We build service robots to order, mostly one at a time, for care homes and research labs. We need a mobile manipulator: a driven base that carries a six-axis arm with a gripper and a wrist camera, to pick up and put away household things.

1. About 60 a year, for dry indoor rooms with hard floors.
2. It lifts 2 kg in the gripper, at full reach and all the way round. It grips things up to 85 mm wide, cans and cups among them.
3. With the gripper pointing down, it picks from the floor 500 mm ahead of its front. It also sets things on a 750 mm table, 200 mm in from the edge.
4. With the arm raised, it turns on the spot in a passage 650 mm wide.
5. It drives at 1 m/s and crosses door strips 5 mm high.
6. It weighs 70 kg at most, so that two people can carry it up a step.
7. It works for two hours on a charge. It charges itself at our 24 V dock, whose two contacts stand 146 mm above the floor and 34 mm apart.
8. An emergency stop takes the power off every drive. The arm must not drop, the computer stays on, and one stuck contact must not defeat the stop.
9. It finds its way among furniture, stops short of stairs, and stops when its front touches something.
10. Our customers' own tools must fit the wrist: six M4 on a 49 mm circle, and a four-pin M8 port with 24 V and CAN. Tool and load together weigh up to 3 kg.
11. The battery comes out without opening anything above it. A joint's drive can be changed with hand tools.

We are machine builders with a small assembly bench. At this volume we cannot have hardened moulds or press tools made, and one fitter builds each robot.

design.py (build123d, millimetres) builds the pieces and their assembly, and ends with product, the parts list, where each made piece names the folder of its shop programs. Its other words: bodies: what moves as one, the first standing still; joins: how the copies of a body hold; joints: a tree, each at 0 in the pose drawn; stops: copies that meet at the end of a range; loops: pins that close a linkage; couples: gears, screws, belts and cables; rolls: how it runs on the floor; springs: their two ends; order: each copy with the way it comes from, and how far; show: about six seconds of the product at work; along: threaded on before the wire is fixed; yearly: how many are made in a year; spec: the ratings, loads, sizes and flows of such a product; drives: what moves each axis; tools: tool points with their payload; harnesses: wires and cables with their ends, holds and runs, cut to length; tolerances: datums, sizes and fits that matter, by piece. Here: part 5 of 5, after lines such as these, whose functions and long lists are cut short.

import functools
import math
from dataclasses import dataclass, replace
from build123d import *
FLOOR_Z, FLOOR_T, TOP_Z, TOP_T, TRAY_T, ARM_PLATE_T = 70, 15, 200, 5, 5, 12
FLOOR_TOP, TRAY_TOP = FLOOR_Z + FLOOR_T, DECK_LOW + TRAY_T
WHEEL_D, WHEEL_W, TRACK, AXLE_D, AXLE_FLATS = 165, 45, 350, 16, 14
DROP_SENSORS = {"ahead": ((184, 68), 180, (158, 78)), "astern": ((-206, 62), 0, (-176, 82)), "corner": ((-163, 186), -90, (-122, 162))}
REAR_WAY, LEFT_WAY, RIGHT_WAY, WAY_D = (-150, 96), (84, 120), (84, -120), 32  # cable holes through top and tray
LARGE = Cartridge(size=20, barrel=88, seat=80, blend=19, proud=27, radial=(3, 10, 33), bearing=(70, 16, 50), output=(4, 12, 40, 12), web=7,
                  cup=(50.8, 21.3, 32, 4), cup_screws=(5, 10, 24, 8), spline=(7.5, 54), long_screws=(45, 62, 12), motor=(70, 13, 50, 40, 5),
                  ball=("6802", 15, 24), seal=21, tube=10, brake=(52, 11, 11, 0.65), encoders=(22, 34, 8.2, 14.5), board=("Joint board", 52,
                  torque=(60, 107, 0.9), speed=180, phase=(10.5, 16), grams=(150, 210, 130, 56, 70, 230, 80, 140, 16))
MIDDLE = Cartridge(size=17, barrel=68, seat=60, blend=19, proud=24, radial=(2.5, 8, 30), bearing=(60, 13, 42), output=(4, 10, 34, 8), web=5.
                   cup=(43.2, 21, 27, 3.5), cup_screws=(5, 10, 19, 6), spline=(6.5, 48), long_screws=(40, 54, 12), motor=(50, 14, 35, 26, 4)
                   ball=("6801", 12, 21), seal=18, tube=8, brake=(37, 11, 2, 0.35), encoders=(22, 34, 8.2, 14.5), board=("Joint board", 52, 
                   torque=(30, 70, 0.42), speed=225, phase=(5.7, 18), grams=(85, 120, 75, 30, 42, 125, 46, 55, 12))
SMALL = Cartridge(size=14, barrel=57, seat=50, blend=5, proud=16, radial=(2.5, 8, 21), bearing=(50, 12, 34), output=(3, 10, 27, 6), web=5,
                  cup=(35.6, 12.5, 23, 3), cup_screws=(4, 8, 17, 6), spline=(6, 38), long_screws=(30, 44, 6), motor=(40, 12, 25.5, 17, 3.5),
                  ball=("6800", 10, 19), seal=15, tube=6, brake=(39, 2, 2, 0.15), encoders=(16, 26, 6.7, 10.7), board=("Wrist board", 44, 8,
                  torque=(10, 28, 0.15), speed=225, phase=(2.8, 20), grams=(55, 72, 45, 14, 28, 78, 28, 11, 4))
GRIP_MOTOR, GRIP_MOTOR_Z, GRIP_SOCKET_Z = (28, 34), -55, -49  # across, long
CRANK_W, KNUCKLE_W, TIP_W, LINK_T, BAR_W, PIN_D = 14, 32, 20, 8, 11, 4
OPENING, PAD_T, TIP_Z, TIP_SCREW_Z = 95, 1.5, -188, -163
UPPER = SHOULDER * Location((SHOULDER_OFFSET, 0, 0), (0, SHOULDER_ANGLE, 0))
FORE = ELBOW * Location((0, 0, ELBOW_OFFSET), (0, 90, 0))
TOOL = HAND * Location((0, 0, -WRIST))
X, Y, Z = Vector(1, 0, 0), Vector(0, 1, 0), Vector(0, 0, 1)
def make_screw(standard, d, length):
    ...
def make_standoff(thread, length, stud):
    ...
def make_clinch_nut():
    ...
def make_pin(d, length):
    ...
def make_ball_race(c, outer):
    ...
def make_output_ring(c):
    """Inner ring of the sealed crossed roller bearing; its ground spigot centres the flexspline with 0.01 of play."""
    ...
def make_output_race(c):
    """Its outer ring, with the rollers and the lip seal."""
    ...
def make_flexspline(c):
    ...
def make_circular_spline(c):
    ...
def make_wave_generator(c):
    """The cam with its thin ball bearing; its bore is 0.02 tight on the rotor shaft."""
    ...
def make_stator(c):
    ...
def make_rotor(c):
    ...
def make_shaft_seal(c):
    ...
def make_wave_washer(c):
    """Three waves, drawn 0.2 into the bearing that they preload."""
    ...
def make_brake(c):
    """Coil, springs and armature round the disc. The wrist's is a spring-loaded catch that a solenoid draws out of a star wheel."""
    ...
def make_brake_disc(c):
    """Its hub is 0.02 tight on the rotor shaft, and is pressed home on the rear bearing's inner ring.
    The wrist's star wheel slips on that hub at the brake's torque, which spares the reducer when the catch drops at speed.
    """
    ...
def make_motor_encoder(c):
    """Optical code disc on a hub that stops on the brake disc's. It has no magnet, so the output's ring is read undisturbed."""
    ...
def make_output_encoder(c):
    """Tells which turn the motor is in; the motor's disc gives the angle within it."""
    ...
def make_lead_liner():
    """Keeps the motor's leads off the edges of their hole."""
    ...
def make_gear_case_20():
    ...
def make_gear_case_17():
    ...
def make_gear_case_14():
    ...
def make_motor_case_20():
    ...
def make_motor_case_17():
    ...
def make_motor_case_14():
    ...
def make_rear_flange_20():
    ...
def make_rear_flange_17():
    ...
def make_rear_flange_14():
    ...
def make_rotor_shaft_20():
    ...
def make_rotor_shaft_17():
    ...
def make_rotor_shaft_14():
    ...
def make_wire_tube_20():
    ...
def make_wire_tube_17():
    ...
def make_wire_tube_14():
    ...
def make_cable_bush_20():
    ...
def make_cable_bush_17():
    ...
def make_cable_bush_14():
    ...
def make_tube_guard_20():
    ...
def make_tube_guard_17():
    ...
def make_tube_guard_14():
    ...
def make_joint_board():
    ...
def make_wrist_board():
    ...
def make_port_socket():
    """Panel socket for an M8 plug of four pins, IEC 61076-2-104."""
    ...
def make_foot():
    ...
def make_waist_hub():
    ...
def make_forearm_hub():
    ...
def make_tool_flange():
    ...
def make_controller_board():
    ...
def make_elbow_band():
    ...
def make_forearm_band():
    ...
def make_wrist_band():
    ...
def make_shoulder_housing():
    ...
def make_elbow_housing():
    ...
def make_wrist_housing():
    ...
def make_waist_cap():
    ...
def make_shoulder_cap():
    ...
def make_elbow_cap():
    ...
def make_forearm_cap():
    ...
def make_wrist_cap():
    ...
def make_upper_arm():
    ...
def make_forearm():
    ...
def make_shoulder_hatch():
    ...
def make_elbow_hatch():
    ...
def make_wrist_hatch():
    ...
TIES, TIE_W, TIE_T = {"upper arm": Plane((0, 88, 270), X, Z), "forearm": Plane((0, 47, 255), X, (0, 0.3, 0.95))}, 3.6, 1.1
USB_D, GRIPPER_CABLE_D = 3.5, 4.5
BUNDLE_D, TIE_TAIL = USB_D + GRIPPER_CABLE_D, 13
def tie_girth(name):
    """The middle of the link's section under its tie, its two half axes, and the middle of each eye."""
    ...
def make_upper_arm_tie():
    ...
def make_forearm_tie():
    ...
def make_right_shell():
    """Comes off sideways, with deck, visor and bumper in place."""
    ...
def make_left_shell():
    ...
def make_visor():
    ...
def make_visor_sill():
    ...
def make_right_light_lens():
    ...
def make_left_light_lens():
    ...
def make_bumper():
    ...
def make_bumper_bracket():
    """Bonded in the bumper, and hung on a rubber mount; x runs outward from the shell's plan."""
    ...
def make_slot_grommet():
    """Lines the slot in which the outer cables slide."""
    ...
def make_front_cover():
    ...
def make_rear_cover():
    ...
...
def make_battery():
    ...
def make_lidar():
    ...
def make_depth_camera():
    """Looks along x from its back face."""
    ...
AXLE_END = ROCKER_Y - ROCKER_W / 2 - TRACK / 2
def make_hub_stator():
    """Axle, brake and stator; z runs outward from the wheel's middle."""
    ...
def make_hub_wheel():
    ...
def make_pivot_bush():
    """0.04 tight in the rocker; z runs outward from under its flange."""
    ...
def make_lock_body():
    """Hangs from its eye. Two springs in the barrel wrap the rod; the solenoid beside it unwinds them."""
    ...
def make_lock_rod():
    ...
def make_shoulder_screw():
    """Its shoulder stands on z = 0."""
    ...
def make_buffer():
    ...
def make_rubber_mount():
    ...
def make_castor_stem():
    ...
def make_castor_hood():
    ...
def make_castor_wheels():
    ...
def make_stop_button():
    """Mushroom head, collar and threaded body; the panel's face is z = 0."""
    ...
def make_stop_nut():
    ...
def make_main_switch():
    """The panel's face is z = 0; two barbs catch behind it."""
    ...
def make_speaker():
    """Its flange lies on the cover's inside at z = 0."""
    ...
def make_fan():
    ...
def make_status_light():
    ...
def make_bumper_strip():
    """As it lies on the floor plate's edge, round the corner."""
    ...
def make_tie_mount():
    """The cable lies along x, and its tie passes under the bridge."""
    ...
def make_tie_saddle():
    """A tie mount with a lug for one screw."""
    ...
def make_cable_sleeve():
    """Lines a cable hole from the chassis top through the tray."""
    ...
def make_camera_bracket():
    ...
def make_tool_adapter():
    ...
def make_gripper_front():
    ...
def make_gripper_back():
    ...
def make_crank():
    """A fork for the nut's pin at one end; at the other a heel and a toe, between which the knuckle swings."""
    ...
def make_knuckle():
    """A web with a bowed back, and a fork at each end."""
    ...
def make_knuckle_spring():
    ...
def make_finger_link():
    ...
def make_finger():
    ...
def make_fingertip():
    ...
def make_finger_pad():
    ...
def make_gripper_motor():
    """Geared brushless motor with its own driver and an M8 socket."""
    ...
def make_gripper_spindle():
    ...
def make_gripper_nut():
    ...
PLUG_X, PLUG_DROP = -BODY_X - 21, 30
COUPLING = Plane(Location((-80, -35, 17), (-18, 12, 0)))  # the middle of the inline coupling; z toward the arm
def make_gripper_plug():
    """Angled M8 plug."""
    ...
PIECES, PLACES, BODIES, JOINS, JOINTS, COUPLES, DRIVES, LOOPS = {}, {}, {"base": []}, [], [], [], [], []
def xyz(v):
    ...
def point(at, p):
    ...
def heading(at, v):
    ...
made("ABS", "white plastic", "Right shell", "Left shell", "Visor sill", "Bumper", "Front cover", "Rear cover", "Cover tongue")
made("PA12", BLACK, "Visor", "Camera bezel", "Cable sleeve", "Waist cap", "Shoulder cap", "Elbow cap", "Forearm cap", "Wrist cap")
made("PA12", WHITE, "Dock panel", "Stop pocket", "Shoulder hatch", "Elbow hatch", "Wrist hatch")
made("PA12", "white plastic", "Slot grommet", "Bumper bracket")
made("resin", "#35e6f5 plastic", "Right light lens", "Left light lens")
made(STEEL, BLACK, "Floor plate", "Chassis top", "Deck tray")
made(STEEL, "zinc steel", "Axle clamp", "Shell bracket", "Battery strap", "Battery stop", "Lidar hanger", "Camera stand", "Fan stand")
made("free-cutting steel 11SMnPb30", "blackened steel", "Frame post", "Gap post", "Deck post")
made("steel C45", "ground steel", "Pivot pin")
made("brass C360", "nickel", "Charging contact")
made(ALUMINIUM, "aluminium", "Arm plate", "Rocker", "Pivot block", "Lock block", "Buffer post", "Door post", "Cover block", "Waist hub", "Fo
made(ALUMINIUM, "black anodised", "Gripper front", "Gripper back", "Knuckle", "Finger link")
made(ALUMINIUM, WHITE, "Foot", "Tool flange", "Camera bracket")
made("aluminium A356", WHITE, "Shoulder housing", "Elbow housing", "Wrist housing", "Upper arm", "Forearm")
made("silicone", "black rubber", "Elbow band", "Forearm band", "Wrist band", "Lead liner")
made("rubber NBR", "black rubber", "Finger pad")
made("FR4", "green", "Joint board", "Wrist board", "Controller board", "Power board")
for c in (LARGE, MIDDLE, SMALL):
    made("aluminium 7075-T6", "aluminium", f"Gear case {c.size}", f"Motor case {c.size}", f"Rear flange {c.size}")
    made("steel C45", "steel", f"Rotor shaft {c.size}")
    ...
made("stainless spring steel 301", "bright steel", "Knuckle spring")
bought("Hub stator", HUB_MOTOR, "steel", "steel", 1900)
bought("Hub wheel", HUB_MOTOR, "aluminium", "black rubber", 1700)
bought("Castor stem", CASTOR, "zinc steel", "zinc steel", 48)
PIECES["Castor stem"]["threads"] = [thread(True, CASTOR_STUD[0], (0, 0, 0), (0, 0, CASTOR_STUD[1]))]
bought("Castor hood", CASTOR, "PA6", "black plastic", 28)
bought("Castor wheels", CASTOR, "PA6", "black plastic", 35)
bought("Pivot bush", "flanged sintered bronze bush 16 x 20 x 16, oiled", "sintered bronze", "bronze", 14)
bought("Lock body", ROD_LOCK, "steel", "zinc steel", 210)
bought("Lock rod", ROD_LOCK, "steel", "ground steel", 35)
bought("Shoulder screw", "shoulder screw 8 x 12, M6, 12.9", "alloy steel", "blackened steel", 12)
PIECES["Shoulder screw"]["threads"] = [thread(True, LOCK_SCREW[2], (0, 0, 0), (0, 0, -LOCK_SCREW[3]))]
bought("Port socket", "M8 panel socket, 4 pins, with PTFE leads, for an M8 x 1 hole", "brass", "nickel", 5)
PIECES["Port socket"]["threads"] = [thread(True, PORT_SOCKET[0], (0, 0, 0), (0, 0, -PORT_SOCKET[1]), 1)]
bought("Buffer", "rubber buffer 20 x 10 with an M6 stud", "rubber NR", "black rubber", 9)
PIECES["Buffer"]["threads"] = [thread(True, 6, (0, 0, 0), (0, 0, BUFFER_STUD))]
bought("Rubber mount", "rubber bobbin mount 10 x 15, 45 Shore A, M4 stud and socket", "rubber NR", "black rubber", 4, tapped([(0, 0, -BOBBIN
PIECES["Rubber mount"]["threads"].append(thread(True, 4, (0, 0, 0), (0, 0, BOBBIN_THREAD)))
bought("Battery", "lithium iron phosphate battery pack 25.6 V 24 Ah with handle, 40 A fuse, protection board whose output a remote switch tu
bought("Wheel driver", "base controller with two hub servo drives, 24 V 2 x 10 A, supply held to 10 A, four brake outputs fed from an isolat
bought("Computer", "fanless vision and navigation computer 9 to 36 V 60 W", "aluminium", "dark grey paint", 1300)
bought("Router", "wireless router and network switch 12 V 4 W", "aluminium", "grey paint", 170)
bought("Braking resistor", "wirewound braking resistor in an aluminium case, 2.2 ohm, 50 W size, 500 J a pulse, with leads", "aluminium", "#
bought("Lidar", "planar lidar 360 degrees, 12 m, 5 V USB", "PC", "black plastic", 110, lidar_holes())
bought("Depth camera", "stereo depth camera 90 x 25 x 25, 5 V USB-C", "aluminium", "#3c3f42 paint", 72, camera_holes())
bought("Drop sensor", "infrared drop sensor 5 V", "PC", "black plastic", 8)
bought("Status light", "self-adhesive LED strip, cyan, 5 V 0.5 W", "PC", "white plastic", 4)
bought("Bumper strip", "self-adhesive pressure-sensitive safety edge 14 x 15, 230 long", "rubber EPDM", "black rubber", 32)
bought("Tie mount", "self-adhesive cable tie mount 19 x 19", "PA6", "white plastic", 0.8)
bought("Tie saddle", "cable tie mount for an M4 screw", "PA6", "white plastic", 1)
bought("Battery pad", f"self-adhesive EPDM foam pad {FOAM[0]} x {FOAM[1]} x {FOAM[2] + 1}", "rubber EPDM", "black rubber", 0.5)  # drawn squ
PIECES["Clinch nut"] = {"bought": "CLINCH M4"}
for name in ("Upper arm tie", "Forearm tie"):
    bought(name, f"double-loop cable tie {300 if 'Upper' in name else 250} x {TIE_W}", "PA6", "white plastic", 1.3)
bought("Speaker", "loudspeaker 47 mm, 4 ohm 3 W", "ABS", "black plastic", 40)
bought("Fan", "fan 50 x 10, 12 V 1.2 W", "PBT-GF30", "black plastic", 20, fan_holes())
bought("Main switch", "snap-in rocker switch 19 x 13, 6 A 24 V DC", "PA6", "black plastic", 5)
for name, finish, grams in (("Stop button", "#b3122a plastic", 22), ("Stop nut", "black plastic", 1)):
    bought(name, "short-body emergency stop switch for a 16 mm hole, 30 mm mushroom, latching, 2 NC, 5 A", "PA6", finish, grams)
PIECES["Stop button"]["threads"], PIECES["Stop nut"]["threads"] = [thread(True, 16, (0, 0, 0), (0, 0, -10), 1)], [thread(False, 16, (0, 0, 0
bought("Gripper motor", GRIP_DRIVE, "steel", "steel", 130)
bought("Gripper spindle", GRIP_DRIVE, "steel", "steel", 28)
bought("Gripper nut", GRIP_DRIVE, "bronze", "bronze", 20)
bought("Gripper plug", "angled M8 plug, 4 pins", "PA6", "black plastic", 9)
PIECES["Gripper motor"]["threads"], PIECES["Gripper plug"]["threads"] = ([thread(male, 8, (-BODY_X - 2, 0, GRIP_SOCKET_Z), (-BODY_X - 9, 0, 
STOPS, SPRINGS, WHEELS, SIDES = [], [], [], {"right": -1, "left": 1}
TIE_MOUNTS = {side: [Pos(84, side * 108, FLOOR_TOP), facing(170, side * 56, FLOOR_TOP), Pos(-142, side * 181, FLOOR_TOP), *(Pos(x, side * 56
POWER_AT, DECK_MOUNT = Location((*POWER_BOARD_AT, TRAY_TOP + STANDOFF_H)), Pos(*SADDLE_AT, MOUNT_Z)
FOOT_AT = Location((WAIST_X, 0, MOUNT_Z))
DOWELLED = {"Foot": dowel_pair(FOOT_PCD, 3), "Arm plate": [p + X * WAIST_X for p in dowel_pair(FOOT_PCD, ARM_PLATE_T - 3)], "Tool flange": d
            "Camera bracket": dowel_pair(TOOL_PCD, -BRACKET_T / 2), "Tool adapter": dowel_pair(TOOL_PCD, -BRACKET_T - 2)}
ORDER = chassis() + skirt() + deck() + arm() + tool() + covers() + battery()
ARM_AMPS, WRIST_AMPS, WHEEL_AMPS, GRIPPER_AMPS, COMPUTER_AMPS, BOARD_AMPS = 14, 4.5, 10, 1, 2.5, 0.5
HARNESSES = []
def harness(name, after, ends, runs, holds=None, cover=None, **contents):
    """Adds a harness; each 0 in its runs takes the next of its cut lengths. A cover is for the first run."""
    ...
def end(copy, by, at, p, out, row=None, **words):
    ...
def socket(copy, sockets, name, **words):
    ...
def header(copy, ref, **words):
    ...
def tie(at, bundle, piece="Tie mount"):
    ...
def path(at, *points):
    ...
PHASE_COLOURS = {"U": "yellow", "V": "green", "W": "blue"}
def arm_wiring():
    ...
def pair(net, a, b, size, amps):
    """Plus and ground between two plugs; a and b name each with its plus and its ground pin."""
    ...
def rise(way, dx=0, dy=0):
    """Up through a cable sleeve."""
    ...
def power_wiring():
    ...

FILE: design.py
def base_wiring():
    low = f"Tie mount-{len(PLACES['Tie mount'])}"
    for k, (name, side) in enumerate(SIDES.items(), 1):

        def via(*points):
            return [(x, side * y, z) for x, y, z in points]

        wheel_tie, floor_tie, corner_tie, rear_tie, front_tie = TIE_MOUNTS[side]
        nets = [(phase, f"AWG18 silicone {colour}", 6) for phase, colour in PHASE_COLOURS.items()]
        nets += [(net, f"AWG26 silicone {colour}", 0.05) for net, colour in (("+5V", "red"), ("GND", "black"), ("A", "white"), ("B", "grey"), ("Z", "brown"))]
        nets += [(net, f"AWG24 silicone {colour}", 0.5) for net, colour in (("BRAKE+", "orange"), ("BRAKE-", "violet"))]
        harness(f"{name} wheel", low, {"motor": end(f"Hub stator-{k}", "lead", Location(), (0, side * (TRACK / 2 + AXLE_END - 7), (WHEEL_D + AXLE_D) / 2), Z),
                                       "driver": socket("Wheel driver-1", DRIVER_SOCKETS, f"{name} wheel")},
                [["motor", 0, *via((4, 104, 125), (24, 105, 142), (44, 106, 125), (56, 107, 100)), "floor", 0, *via((115, 108, 98), (136, 96, 105)), "driver"]],
                {"floor": tie(wheel_tie, 6.3)}, wires=[[net, f"motor.{n}", f"driver.{n}", size, amps] for n, (net, size, amps) in enumerate(nets, 1)])
        ends = {"driver": socket("Wheel driver-1", DRIVER_SOCKETS, f"{name} io", keyed="labelled by side"), "bumper": socket(f"Bumper strip-{k}", STRIP_SOCKETS, "data"),
                "light": socket(f"Status light-{k}", LIGHT_SOCKETS, "supply", after="@chassis lid"), "lock": socket(f"Lock body-{k}", LOCK_SOCKETS, "coil", after=f"Lock body-{k}")}
        ends |= {sensor: socket(f"Drop sensor-{list(DROP_AT).index((sensor, side)) + 1}", DROP_SOCKETS, "data") for sensor in DROP_SENSORS}
        down = {sensor: via((*hole, FLOOR_TOP + 2), (*hole, FLOOR_Z - 1)) for sensor, (_, _, hole) in DROP_SENSORS.items()}
        runs = [["front strap", 0, "rear strap"], ["driver", 0, *via((148, 32, 136), (166, 36, 112)), "floor", 0, *via((166, 72, 94)), *down["ahead"], "ahead"],
                ["driver", 0, *via((152, 34, 140), (172, 38, 116), (198, 40, 92), (209, 16, 91), (213, 7, 85)), "bumper"],
                ["driver", 0, *via((120, 42, 150), (90, 55, 184)), "front strap"], ["rear strap", 0, *via((-165, 64, 189), (-191, 80, 178), (-192, 84, 130)), *down["astern"], *via((-180, 70, 63)), "astern"],
                ["rear strap", 0, *via((-163, 66, 191), (-186, 104, 188), (-188, 150, 184), (-172, 170, 180)), "lock"],
                ["rear strap", 0, *via((-164, 66, 190), (-190, 104, 184), (-200, 150, 150), (-188, 176, 98)), "tail", 0, *via((-122, 174, 94)), *down["corner"], *via((-152, 164, 64)), "corner"],
                ["driver", 0, *via((133, 48, 145), (122, 120, 150), (98, 170, 180)), "light"]]
        holds = {"floor": tie(floor_tie, 2.7), "tail": tie(corner_tie, 2.7), "rear strap": tie(rear_tie, 4.4), "front strap": tie(front_tie, 4.4)}
        nets = [(net, f"{sensor}.{pin}") for sensor in DROP_SENSORS for pin, net in enumerate(("+5V", "GND", f"DROP_{sensor.upper()}"), 1)]
        nets += [("BUMP", "bumper.1"), ("GND", "bumper.2"), ("+5V", "light.1"), ("LIGHT", "light.2"), ("LOCK+", "lock.1"), ("LOCK-", "lock.2")]
        colours = {"+5V": "red", "GND": "black"}
        harness(f"{name} sensors", low, ends, runs, holds, "tape", wires=[[net, f"driver.{n}", to, f"AWG26 {colours.get(net, 'white')}", 0.25 if "LOCK" in net else 0.1] for n, (net, to) in enumerate(nets, 1)])
    later = {"after": "Computer-1"}
    harness("wheel bus", low, {"driver": socket("Wheel driver-1", DRIVER_SOCKETS, "bus", keyed="labelled"), "host": socket("Computer-1", COMPUTER_SOCKETS, "bus", **later)},
            [["driver", 0, (134, -66, 160), (98, -110, 176), *rise(RIGHT_WAY, 6, 2), (100, -98, 256), "host"]], cover="twisted",
            wires=[[net, f"driver.{k}", f"host.{k}", f"AWG26 {colour}", 0.05] for k, (net, colour) in enumerate((("CANH", "yellow"), ("CANL", "green"), ("GND", "black")), 1)])
    usb("lidar", "@chassis lid", socket("Lidar-1", LIDAR_SOCKETS, "data"), [(80, 35, 187), (76, 85, 176), *rise(LEFT_WAY, -5, 4), (92, 126, 268), (130, 118, 272)], **later)
    usb("visor camera", low, socket("Depth camera-1", CAMERA_SOCKETS, "data"), [(180, -90, 155), (152, -60, 153), (148, 50, 153), (105, 108, 158), *rise(LEFT_WAY, 4, -4), (104, 114, 264)], **later)
    usb("deck camera", "@deck camera", socket("Depth camera-2", CAMERA_SOCKETS, "data"), [(196, -100, 298), (168, -124, 280)])
    harness("speaker", "Computer-1", {"host": socket("Computer-1", COMPUTER_SOCKETS, "speaker", keyed="labelled"), "unit": end("Speaker-1", "spade 2.8", PLACES["Speaker"][0], (0, 0, -20), -Z, X, pitch=8)},
            [["host", 0, (112, -100, 275), (95, -125, 300), (122, -138, 295), "unit"]], wires=pair("SOUND", ("host", 1, 2), ("unit", 1, 2), "AWG24 silicone", 0.8))
    harness("network", "Router-1", {"host": socket("Computer-1", COMPUTER_SOCKETS, "network"), "router": socket("Router-1", ROUTER_SOCKETS, "computer")},
            [["host", 0, (66, 120, 253), (56, 160, 250), "router"]], cables=[{"kind": "Cat6", "d": 3.8, "from": "host", "to": "router"}])
    cores = (("TX+", 1, "white"), ("TX-", 2, "orange"), ("RX+", 3, "grey"), ("RX-", 6, "green"))
    harness("arm network", "Controller board-1", {"router": socket("Router-1", ROUTER_SOCKETS, "arm"), "arm": header("Controller board-1", "J3")},
            [["router", 0, (-72, 80, 242), (-45, 15, 258), *path(FOOT_AT, (17, 5, 0), (30, 5, 14), (26, 10, 31)), "arm"]], cover="twisted",
            wires=[[net, f"router.{pin}", f"arm.{k}", f"AWG28 PTFE {colour}", 0.02] for k, (net, pin, colour) in enumerate(cores, 1)])


def usb(name, laid, device, points, **words):
    harness(name, laid, {"device": device, "host": socket("Computer-1", COMPUTER_SOCKETS, name, **words)}, [["device", 0, *points, "host"]],
            cables=[{"kind": "USB cable", "d": USB_D, "from": "device", "to": "host", "amps": 0.7}])


def outer_wiring():
    """Camera and gripper cables run outside the arm, tied once to each long link and to the arm plate."""
    eye = lambda name, at, i: {"by": f"{name.capitalize()} tie-1", "at": xyz(point(at * TIES[name].location, tie_girth(name)[3][i])), "along": xyz(heading(at, TIES[name].z_dir))}
    holds = {"upper arm": eye("upper arm", UPPER, 0), "camera eye": eye("forearm", FORE, 0), "gripper eye": eye("forearm", FORE, 1), "deck": tie(DECK_MOUNT, BUNDLE_D, "Tie saddle")}
    halves = [{"by": "M12 4", "body": "tool", "at": xyz(point(TOOL, COUPLING.origin)), "out": xyz(heading(TOOL, COUPLING.z_dir * way)), "mates": f"{other}.coupling"} for way, other in ((1, "gripper tail"), (-1, "tool"))]
    ends = {"camera": socket("Depth camera-3", CAMERA_SOCKETS, "data", exit=[-0.8, 0, 0.6]), "host": socket("Computer-1", COMPUTER_SOCKETS, "wrist camera"), "port": header("Power board-1", "J8"), "coupling": halves[0]}  # the camera's plug has a swivel head
    deck_loop = [(-60, 66, 360), (-31, 72, 333), (8, 108, 324), (0, 165, 320), (-65, 175, 316), (-118, 145, 312), (-112, 92, 306), (-55, 73, 301)]  # feeds waist and shoulder
    # Each lead has a service loop behind the forearm, for the whole of wrist pitch and tool roll
    camera_loop = [(377, 62, 934), (431, 78, 922), (453, 122, 897), (428, 154, 869), (382, 154, 872), (378, 116, 900), (417, 61, 938)]
    gripper_loop = [(361, 59, 933), (400, 82, 933), (413, 111, 914), (411, 149, 876), (389, 184, 838), (339, 187, 840), (315, 152, 873), (331, 112, 911), (352, 69, 942)]
    runs = [["camera eye", 0, *camera_loop, (443, 12, 941), (460, -32, 935), (470, -62, 914), (483, -80, 876), (497, -77, 836), (512, -68, 803), "camera"],
            ["gripper eye", 0, *gripper_loop, (376, 29, 935), (397, 6, 908), (399, -12, 872), "coupling"],
            ["upper arm", 0, (19, 78, 756), (59, 34, 761), (108, -21, 780), (151, -55, 828), (162, -69, 880), (183, -59, 928), (207, -35, 956), (250, -9, 957), (273, 23, 949), "camera eye"],
            ["upper arm", 0, (19, 78, 756), (74, 29, 762), (146, -22, 785), (185, -58, 834), (198, -67, 881), (209, -60, 933), (230, -40, 961), (251, -9, 963), (270, 24, 951), "gripper eye"],
            ["upper arm", 0, (-36, 80, 652), (-92, 75, 584), (-128, 72, 506), (-120, 70, 440), (-78, 66, 392), *deck_loop, "deck"],
            ["deck", 0, (36, 84, 308), (62, 120, 304), (86, 142, 288), (102, 118, 272), "host"], ["deck", 0, (28, 60, 298), (40, 10, 295), (18, -52, 295), (-40, -72, 295), (-95, -55, 304), (-130, -33, 302), "port"]]
    cores = [["+24V_GRIPPER", "1", "1", "brown", GRIPPER_AMPS], ["GND", "3", "3", "blue", GRIPPER_AMPS], ["A", "2", "2", "white", 0.05], ["B", "4", "4", "black", 0.05]]
    lead = {"kind": "4x0.25 robot cable", "d": GRIPPER_CABLE_D, "cores": cores}
    harness("tool", "Gripper plug-1", ends, runs, holds, cables=[{"kind": "black USB robot cable", "colour": "black", "d": USB_D, "from": "camera", "to": "host", "amps": 0.7}, lead | {"from": "port", "to": "coupling"}])
    # The gripper's own short lead curls back up and carries the M12 coupling, which so goes with the tool.
    ends = {"coupling": halves[1], "gripper": end("Gripper motor-1", "M8 4", TOOL, (PLUG_X, 0, GRIP_SOCKET_Z - PLUG_DROP), -Z, drawn="Gripper plug-1")}
    harness("gripper tail", "Gripper plug-1", ends, [["coupling", 0, *path(TOOL, (-93, -54, -52), (-85, -46, -82), (-68, -27, -98), (-51, -7, -96)), "gripper"]], cables=[lead | {"from": "coupling", "to": "gripper"}])


arm_wiring()
power_wiring()
base_wiring()
outer_wiring()


def copies(name, piece):
    return [at * piece for at in PLACES[name]]


if __name__ == "__main__":
    assembly = Compound(children=[
        *copies("Floor plate", make_floor_plate()),  # Floor plate
        *copies("Castor stem", make_castor_stem()),  # Castor stem
        *copies("Castor hood", make_castor_hood()),  # Castor hood
        *copies("Castor wheels", make_castor_wheels()),  # Castor wheels
        *copies("Shell bracket", make_shell_bracket()),  # Shell bracket
        *copies("Clinch nut", make_clinch_nut()),  # Clinch nut
        *copies("Cap screw M4x8", make_screw("ISO4762", 4, 8)),  # Cap screw M4x8
        *copies("Frame post", make_frame_post()),  # Frame post
        *copies("Cap screw M8x25", make_screw("ISO4762", 8, 25)),  # Cap screw M8x25
        *copies("Door post", make_door_post()),  # Door post
        *copies("Cap screw M4x25", make_screw("ISO4762", 4, 25)),  # Cap screw M4x25
        *copies("Rocker", make_rocker()),  # Rocker
        *copies("Pivot block", make_pivot_block()),  # Pivot block
        *copies("Pivot bush", make_pivot_bush()),  # Pivot bush
        *copies("Pivot pin", make_pivot_pin()),  # Pivot pin
        *copies("Hub stator", make_hub_stator()),  # Hub stator
        *copies("Hub wheel", make_hub_wheel()),  # Hub wheel
        *copies("Axle clamp", make_axle_clamp()),  # Axle clamp
        *copies("Cap screw M6x20", make_screw("ISO4762", 6, 20)),  # Cap screw M6x20
        *copies("Battery strap", make_battery_strap()),  # Battery strap
        *copies("Battery pad", make_battery_pad()),  # Battery pad
        *copies("Battery stop", make_battery_stop()),  # Battery stop
        *copies("Wheel driver", make_wheel_driver()),  # Wheel driver
        *copies("Camera stand", make_camera_stand()),  # Camera stand
        *copies("Depth camera", make_depth_camera()),  # Depth camera
        *copies("Cap screw M3x6", make_screw("ISO4762", 3, 6)),  # Cap screw M3x6
        *copies("Drop sensor", make_drop_sensor()),  # Drop sensor
        *copies("Bumper strip", make_bumper_strip()),  # Bumper strip
        *copies("Tie mount", make_tie_mount()),  # Tie mount
        *copies("Visor", make_visor()),  # Visor
        *copies("Visor sill", make_visor_sill()),  # Visor sill
        *copies("Cap screw M4x10", make_screw("ISO4762", 4, 10)),  # Cap screw M4x10
        *copies("Chassis top", make_chassis_top()),  # Chassis top
        *copies("Status light", make_status_light()),  # Status light
        *copies("Lidar hanger", make_lidar_hanger()),  # Lidar hanger
        *copies("Lidar", make_lidar()),  # Lidar
        *copies("Buffer post", make_buffer_post()),  # Buffer post
        *copies("Cap screw M6x16", make_screw("ISO4762", 6, 16)),  # Cap screw M6x16
        *copies("Buffer", make_buffer()),  # Buffer
        *copies("Lock block", make_lock_block()),  # Lock block
        *copies("Lock body", make_lock_body()),  # Lock body
        *copies("Lock rod", make_lock_rod()),  # Lock rod
        *copies("Shoulder screw", make_shoulder_screw()),  # Shoulder screw
        *copies("Sunk screw M4x12", make_screw("ISO10642", 4, 12)),  # Sunk screw M4x12
        *copies("Bumper", make_bumper()),  # Bumper
        *copies("Bumper bracket", make_bumper_bracket()),  # Bumper bracket
        *copies("Rubber mount", make_rubber_mount()),  # Rubber mount
        *copies("Button screw M4x8", make_screw("ISO7380", 4, 8)),  # Button screw M4x8
        *copies("Right shell", make_right_shell()),  # Right shell
        *copies("Right light lens", make_right_light_lens()),  # Right light lens
        *copies("Button screw M4x10", make_screw("ISO7380", 4, 10)),  # Button screw M4x10
        *copies("Left shell", make_left_shell()),  # Left shell
        *copies("Left light lens", make_left_light_lens()),  # Left light lens
        *copies("Gap post", make_gap_post()),  # Gap post
        *copies("Deck tray", make_deck_tray()),  # Deck tray
        *copies("Cable sleeve", make_cable_sleeve()),  # Cable sleeve
        *copies("Deck post", make_deck_post()),  # Deck post
        *copies("Arm plate", make_arm_plate()),  # Arm plate
        *copies("Cap screw M8x110", make_screw("ISO4762", 8, 110)),  # Cap screw M8x110
        *copies("Tie saddle", make_tie_saddle()),  # Tie saddle
        *copies("Standoff M3x8", make_standoff(3, 8, 4.5)),  # Standoff M3x8
        *copies("Power board", make_power_board()),  # Power board
        *copies("Braking resistor", make_braking_resistor()),  # Braking resistor
        *copies("Computer", make_computer()),  # Computer
        *copies("Cap screw M4x6", make_screw("ISO4762", 4, 6)),  # Cap screw M4x6
        *copies("Router", make_router()),  # Router
        *copies("Fan stand", make_fan_stand()),  # Fan stand
        *copies("Fan", make_fan()),  # Fan
        *copies("Stop pocket", make_stop_pocket()),  # Stop pocket
        *copies("Stop button", make_stop_button()),  # Stop button
        *copies("Stop nut", make_stop_nut()),  # Stop nut
        *copies("Cover block", make_cover_block()),  # Cover block
        *copies("Cap screw M4x16", make_screw("ISO4762", 4, 16)),  # Cap screw M4x16
        *copies("Pin 5x12", make_pin(5, 12)),  # Pin 5x12
        *copies("Foot", make_foot()),  # Foot
        *copies("Cap screw M5x16", make_screw("ISO4762", 5, 16)),  # Cap screw M5x16
        *copies("Controller board", make_controller_board()),  # Controller board
        *copies("Shoulder housing", make_shoulder_housing()),  # Shoulder housing
        *copies("Motor case 20", make_motor_case_20()),  # Motor case 20
        *copies("Stator 20", make_stator(LARGE)),  # Stator 20
        *copies("Rear flange 20", make_rear_flange_20()),  # Rear flange 20
        *copies("Shaft seal 20", make_shaft_seal(LARGE)),  # Shaft seal 20
        *copies("Rotor shaft 20", make_rotor_shaft_20()),  # Rotor shaft 20
        *copies("Rotor 20", make_rotor(LARGE)),  # Rotor 20
        *copies("Wave generator 20", make_wave_generator(LARGE)),  # Wave generator 20
        *copies("Output ring 20", make_output_ring(LARGE)),  # Output ring 20
        *copies("Flexspline 20", make_flexspline(LARGE)),  # Flexspline 20
        *copies("Wire tube 20", make_wire_tube_20()),  # Wire tube 20
        *copies("Circular spline 20", make_circular_spline(LARGE)),  # Circular spline 20
        *copies("Ball bearing outer 20", make_ball_race(LARGE, outer=True)),  # Ball bearing outer 20
        *copies("Ball bearing inner 20", make_ball_race(LARGE, outer=False)),  # Ball bearing inner 20
        *copies("Motor encoder 20", make_motor_encoder(LARGE)),  # Motor encoder 20
        *copies("Output encoder 20", make_output_encoder(LARGE)),  # Output encoder 20
        *copies("Brake 20", make_brake(LARGE)),  # Brake 20
        *copies("Brake disc 20", make_brake_disc(LARGE)),  # Brake disc 20
        *copies("Lead liner", make_lead_liner()),  # Lead liner
        *copies("Cap screw M2.5x16", make_screw("ISO4762", 2.5, 16)),  # Cap screw M2.5x16
        *copies("Standoff M2.5x7", make_standoff(2.5, 7, 5.5)),  # Standoff M2.5x7
        *copies("Wave washer 20", make_wave_washer(LARGE)),  # Wave washer 20
        *copies("Cap screw M2x8", make_screw("ISO4762", 2, 8)),  # Cap screw M2x8
        *copies("Output race 20", make_output_race(LARGE)),  # Output race 20
        *copies("Pin 3x8", make_pin(3, 8)),  # Pin 3x8
        *copies("Cap screw M5x10", make_screw("ISO4762", 5, 10)),  # Cap screw M5x10
        *copies("Gear case 20", make_gear_case_20()),  # Gear case 20
        *copies("Cap screw M3x45", make_screw("ISO4762", 3, 45)),  # Cap screw M3x45
        *copies("Joint board", make_joint_board()),  # Joint board
        *copies("Tube guard 20", make_tube_guard_20()),  # Tube guard 20
        *copies("Cap screw M2.5x6", make_screw("ISO4762", 2.5, 6)),  # Cap screw M2.5x6
        *copies("Sunk screw M3x10", make_screw("ISO10642", 3, 10)),  # Sunk screw M3x10
        *copies("Waist hub", make_waist_hub()),  # Waist hub
        *copies("Cable bush 20", make_cable_bush_20()),  # Cable bush 20
        *copies("Cap screw M4x12", make_screw("ISO4762", 4, 12)),  # Cap screw M4x12
        *copies("Sunk screw M3x8", make_screw("ISO10642", 3, 8)),  # Sunk screw M3x8
        *copies("Upper arm", make_upper_arm()),  # Upper arm
        *copies("Elbow housing", make_elbow_housing()),  # Elbow housing
        *copies("Motor case 17", make_motor_case_17()),  # Motor case 17
        *copies("Stator 17", make_stator(MIDDLE)),  # Stator 17
        *copies("Rear flange 17", make_rear_flange_17()),  # Rear flange 17
        *copies("Shaft seal 17", make_shaft_seal(MIDDLE)),  # Shaft seal 17
        *copies("Rotor shaft 17", make_rotor_shaft_17()),  # Rotor shaft 17
        *copies("Rotor 17", make_rotor(MIDDLE)),  # Rotor 17
        *copies("Wave generator 17", make_wave_generator(MIDDLE)),  # Wave generator 17
        *copies("Output ring 17", make_output_ring(MIDDLE)),  # Output ring 17
        *copies("Flexspline 17", make_flexspline(MIDDLE)),  # Flexspline 17
        *copies("Wire tube 17", make_wire_tube_17()),  # Wire tube 17
        *copies("Circular spline 17", make_circular_spline(MIDDLE)),  # Circular spline 17
        *copies("Ball bearing outer 17", make_ball_race(MIDDLE, outer=True)),  # Ball bearing outer 17
        *copies("Ball bearing inner 17", make_ball_race(MIDDLE, outer=False)),  # Ball bearing inner 17
        *copies("Motor encoder 17", make_motor_encoder(MIDDLE)),  # Motor encoder 17
        *copies("Output encoder 17", make_output_encoder(MIDDLE)),  # Output encoder 17
        *copies("Brake 17", make_brake(MIDDLE)),  # Brake 17
        *copies("Brake disc 17", make_brake_disc(MIDDLE)),  # Brake disc 17
        *copies("Standoff M2.5x16", make_standoff(2.5, 16, 5.5)),  # Standoff M2.5x16
        *copies("Wave washer 17", make_wave_washer(MIDDLE)),  # Wave washer 17
        *copies("Output race 17", make_output_race(MIDDLE)),  # Output race 17
        *copies("Gear case 17", make_gear_case_17()),  # Gear case 17
        *copies("Cap screw M3x40", make_screw("ISO4762", 3, 40)),  # Cap screw M3x40
        *copies("Tube guard 17", make_tube_guard_17()),  # Tube guard 17
        *copies("Sunk screw M2.5x8", make_screw("ISO10642", 2.5, 8)),  # Sunk screw M2.5x8
        *copies("Forearm hub", make_forearm_hub()),  # Forearm hub
        *copies("Cable bush 17", make_cable_bush_17()),  # Cable bush 17

        *copies("Forearm", make_forearm()),  # Forearm
        *copies("Tool flange", make_tool_flange()),  # Tool flange
        *copies("Pin 3x16", make_pin(3, 16)),  # Pin 3x16
        *copies("Port socket", make_port_socket()),  # Port socket
        *copies("Wrist housing", make_wrist_housing()),  # Wrist housing
        *copies("Motor case 14", make_motor_case_14()),  # Motor case 14
        *copies("Stator 14", make_stator(SMALL)),  # Stator 14
        *copies("Rear flange 14", make_rear_flange_14()),  # Rear flange 14
        *copies("Shaft seal 14", make_shaft_seal(SMALL)),  # Shaft seal 14
        *copies("Rotor shaft 14", make_rotor_shaft_14()),  # Rotor shaft 14
        *copies("Rotor 14", make_rotor(SMALL)),  # Rotor 14
        *copies("Wave generator 14", make_wave_generator(SMALL)),  # Wave generator 14
        *copies("Output ring 14", make_output_ring(SMALL)),  # Output ring 14
        *copies("Flexspline 14", make_flexspline(SMALL)),  # Flexspline 14
        *copies("Wire tube 14", make_wire_tube_14()),  # Wire tube 14
        *copies("Circular spline 14", make_circular_spline(SMALL)),  # Circular spline 14
        *copies("Ball bearing outer 14", make_ball_race(SMALL, outer=True)),  # Ball bearing outer 14
        *copies("Ball bearing inner 14", make_ball_race(SMALL, outer=False)),  # Ball bearing inner 14
        *copies("Motor encoder 14", make_motor_encoder(SMALL)),  # Motor encoder 14
        *copies("Output encoder 14", make_output_encoder(SMALL)),  # Output encoder 14
        *copies("Brake 14", make_brake(SMALL)),  # Brake 14
        *copies("Brake disc 14", make_brake_disc(SMALL)),  # Brake disc 14
        *copies("Wave washer 14", make_wave_washer(SMALL)),  # Wave washer 14
        *copies("Output race 14", make_output_race(SMALL)),  # Output race 14
        *copies("Gear case 14", make_gear_case_14()),  # Gear case 14
        *copies("Cap screw M3x30", make_screw("ISO4762", 3, 30)),  # Cap screw M3x30
        *copies("Wrist board", make_wrist_board()),  # Wrist board
        *copies("Tube guard 14", make_tube_guard_14()),  # Tube guard 14
        *copies("Sunk screw M3x12", make_screw("ISO10642", 3, 12)),  # Sunk screw M3x12
        *copies("Cable bush 14", make_cable_bush_14()),  # Cable bush 14
        *copies("Cap screw M3x10", make_screw("ISO4762", 3, 10)),  # Cap screw M3x10
        *copies("Shoulder hatch", make_shoulder_hatch()),  # Shoulder hatch
        *copies("Cap screw M2x6", make_screw("ISO4762", 2, 6)),  # Cap screw M2x6
        *copies("Elbow hatch", make_elbow_hatch()),  # Elbow hatch
        *copies("Wrist hatch", make_wrist_hatch()),  # Wrist hatch
        *copies("Waist cap", make_waist_cap()),  # Waist cap
        *copies("Shoulder cap", make_shoulder_cap()),  # Shoulder cap
        *copies("Elbow cap", make_elbow_cap()),  # Elbow cap
        *copies("Forearm cap", make_forearm_cap()),  # Forearm cap
        *copies("Wrist cap", make_wrist_cap()),  # Wrist cap
        *copies("Elbow band", make_elbow_band()),  # Elbow band
        *copies("Forearm band", make_forearm_band()),  # Forearm band
        *copies("Wrist band", make_wrist_band()),  # Wrist band
        *copies("Upper arm tie", make_upper_arm_tie()),  # Upper arm tie
        *copies("Forearm tie", make_forearm_tie()),  # Forearm tie
        *copies("Gripper motor", make_gripper_motor()),  # Gripper motor
        *copies("Gripper spindle", make_gripper_spindle()),  # Gripper spindle
        *copies("Gripper nut", make_gripper_nut()),  # Gripper nut
        *copies("Pin 3x20", make_pin(3, 20)),  # Pin 3x20
        *copies("Crank", make_crank()),  # Crank
        *copies("Knuckle", make_knuckle()),  # Knuckle
        *copies("Finger", make_finger()),  # Finger
        *copies("Fingertip", make_fingertip()),  # Fingertip
        *copies("Finger pad", make_finger_pad()),  # Finger pad
        *copies("Finger link", make_finger_link()),  # Finger link
        *copies("Pin 4x30", make_pin(4, 30)),  # Pin 4x30
        *copies("Pin 4x32", make_pin(4, 32)),  # Pin 4x32
        *copies("Pin 4x40", make_pin(4, 40)),  # Pin 4x40
        *copies("Knuckle spring", make_knuckle_spring()),  # Knuckle spring
        *copies("Cap screw M4x20", make_screw("ISO4762", 4, 20)),  # Cap screw M4x20
        *copies("Cap screw M2.5x8", make_screw("ISO4762", 2.5, 8)),  # Cap screw M2.5x8
        *copies("Gripper back", make_gripper_back()),  # Gripper back
        *copies("Gripper front", make_gripper_front()),  # Gripper front
        *copies("Cap screw M3x20", make_screw("ISO4762", 3, 20)),  # Cap screw M3x20
        *copies("Camera bracket", make_camera_bracket()),  # Camera bracket
        *copies("Button screw M3x12", make_screw("ISO7380", 3, 12)),  # Button screw M3x12
        *copies("Tool adapter", make_tool_adapter()),  # Tool adapter
        *copies("Button screw M3x10", make_screw("ISO7380", 3, 10)),  # Button screw M3x10
        *copies("Gripper plug", make_gripper_plug()),  # Gripper plug
        *copies("Front cover", make_front_cover()),  # Front cover
        *copies("Speaker", make_speaker()),  # Speaker
        *copies("Cover tongue", make_cover_tongue()),  # Cover tongue
        *copies("Camera bezel", make_camera_bezel()),  # Camera bezel
        *copies("Rear cover", make_rear_cover()),  # Rear cover
        *copies("Slot grommet", make_slot_grommet()),  # Slot grommet
        *copies("Button screw M4x12", make_screw("ISO7380", 4, 12)),  # Button screw M4x12
        *copies("Battery", make_battery()),  # Battery
        *copies("Dock panel", make_dock_panel()),  # Dock panel
        *copies("Main switch", make_main_switch()),  # Main switch
        *copies("Charging contact", make_charging_contact()),  # Charging contact
        *copies("Button screw M3x4", make_screw("ISO7380", 3, 4)),  # Button screw M3x4
    ])

product = {
    "name": "Mobile manipulator with a six-axis arm",
    "yearly": 60,
    "pieces": PIECES,
    "bodies": BODIES,
    "joins": JOINS,
    "joints": JOINTS,
    "stops": STOPS,
    "loops": LOOPS,
    "springs": SPRINGS,
    "couples": COUPLES,
    "drives": DRIVES,
    "rolls": {"along": [1, 0, 0], "wheels": WHEELS},
    # The flange is rated for 3 kg, of which gripper and camera take 1.
    "tools": [{"on": "Gripper front-1", "at": xyz(point(TOOL, (0, 0, TIP_Z + TIP_W / 2))), "payload_kg": 2}],
    # The dowel holes of foot and tool face are jig-bored, so that any two pieces go together.
    "tolerances": {piece: {"features": [{"at": xyz(p), "position": 0.05} for p in spots]} for piece, spots in DOWELLED.items()},
    "harnesses": HARNESSES,
    "order": ORDER,
    "show": [
        {"move": {"roll": 250}, "seconds": 1.2},
        {"move": {"shoulder": 48, "elbow": 28, "wrist pitch": -76, "tool roll": 45}, "seconds": 1.5},
        {"move": {"grip": 2.5}, "seconds": 0.4},
        {"move": {"grip": 6.5, "left knuckle": 24, "right knuckle": 24}, "seconds": 0.5},
        {"move": {"shoulder": 0, "elbow": 0, "wrist pitch": 0, "tool roll": 0}, "seconds": 1.2},
        {"move": {"waist": -60, "shoulder": 20, "forearm roll": 30, "wrist pitch": -25}, "seconds": 1.2},
        {"move": {"grip": 0, "left knuckle": 0, "right knuckle": 0}, "seconds": 0.7},
        {"move": {"waist": 0, "shoulder": 0, "forearm roll": 0, "wrist pitch": 0, "roll": 0}, "seconds": 1.2},
    ],
    "spec": {"grams": 63000, "volts": 24},
}
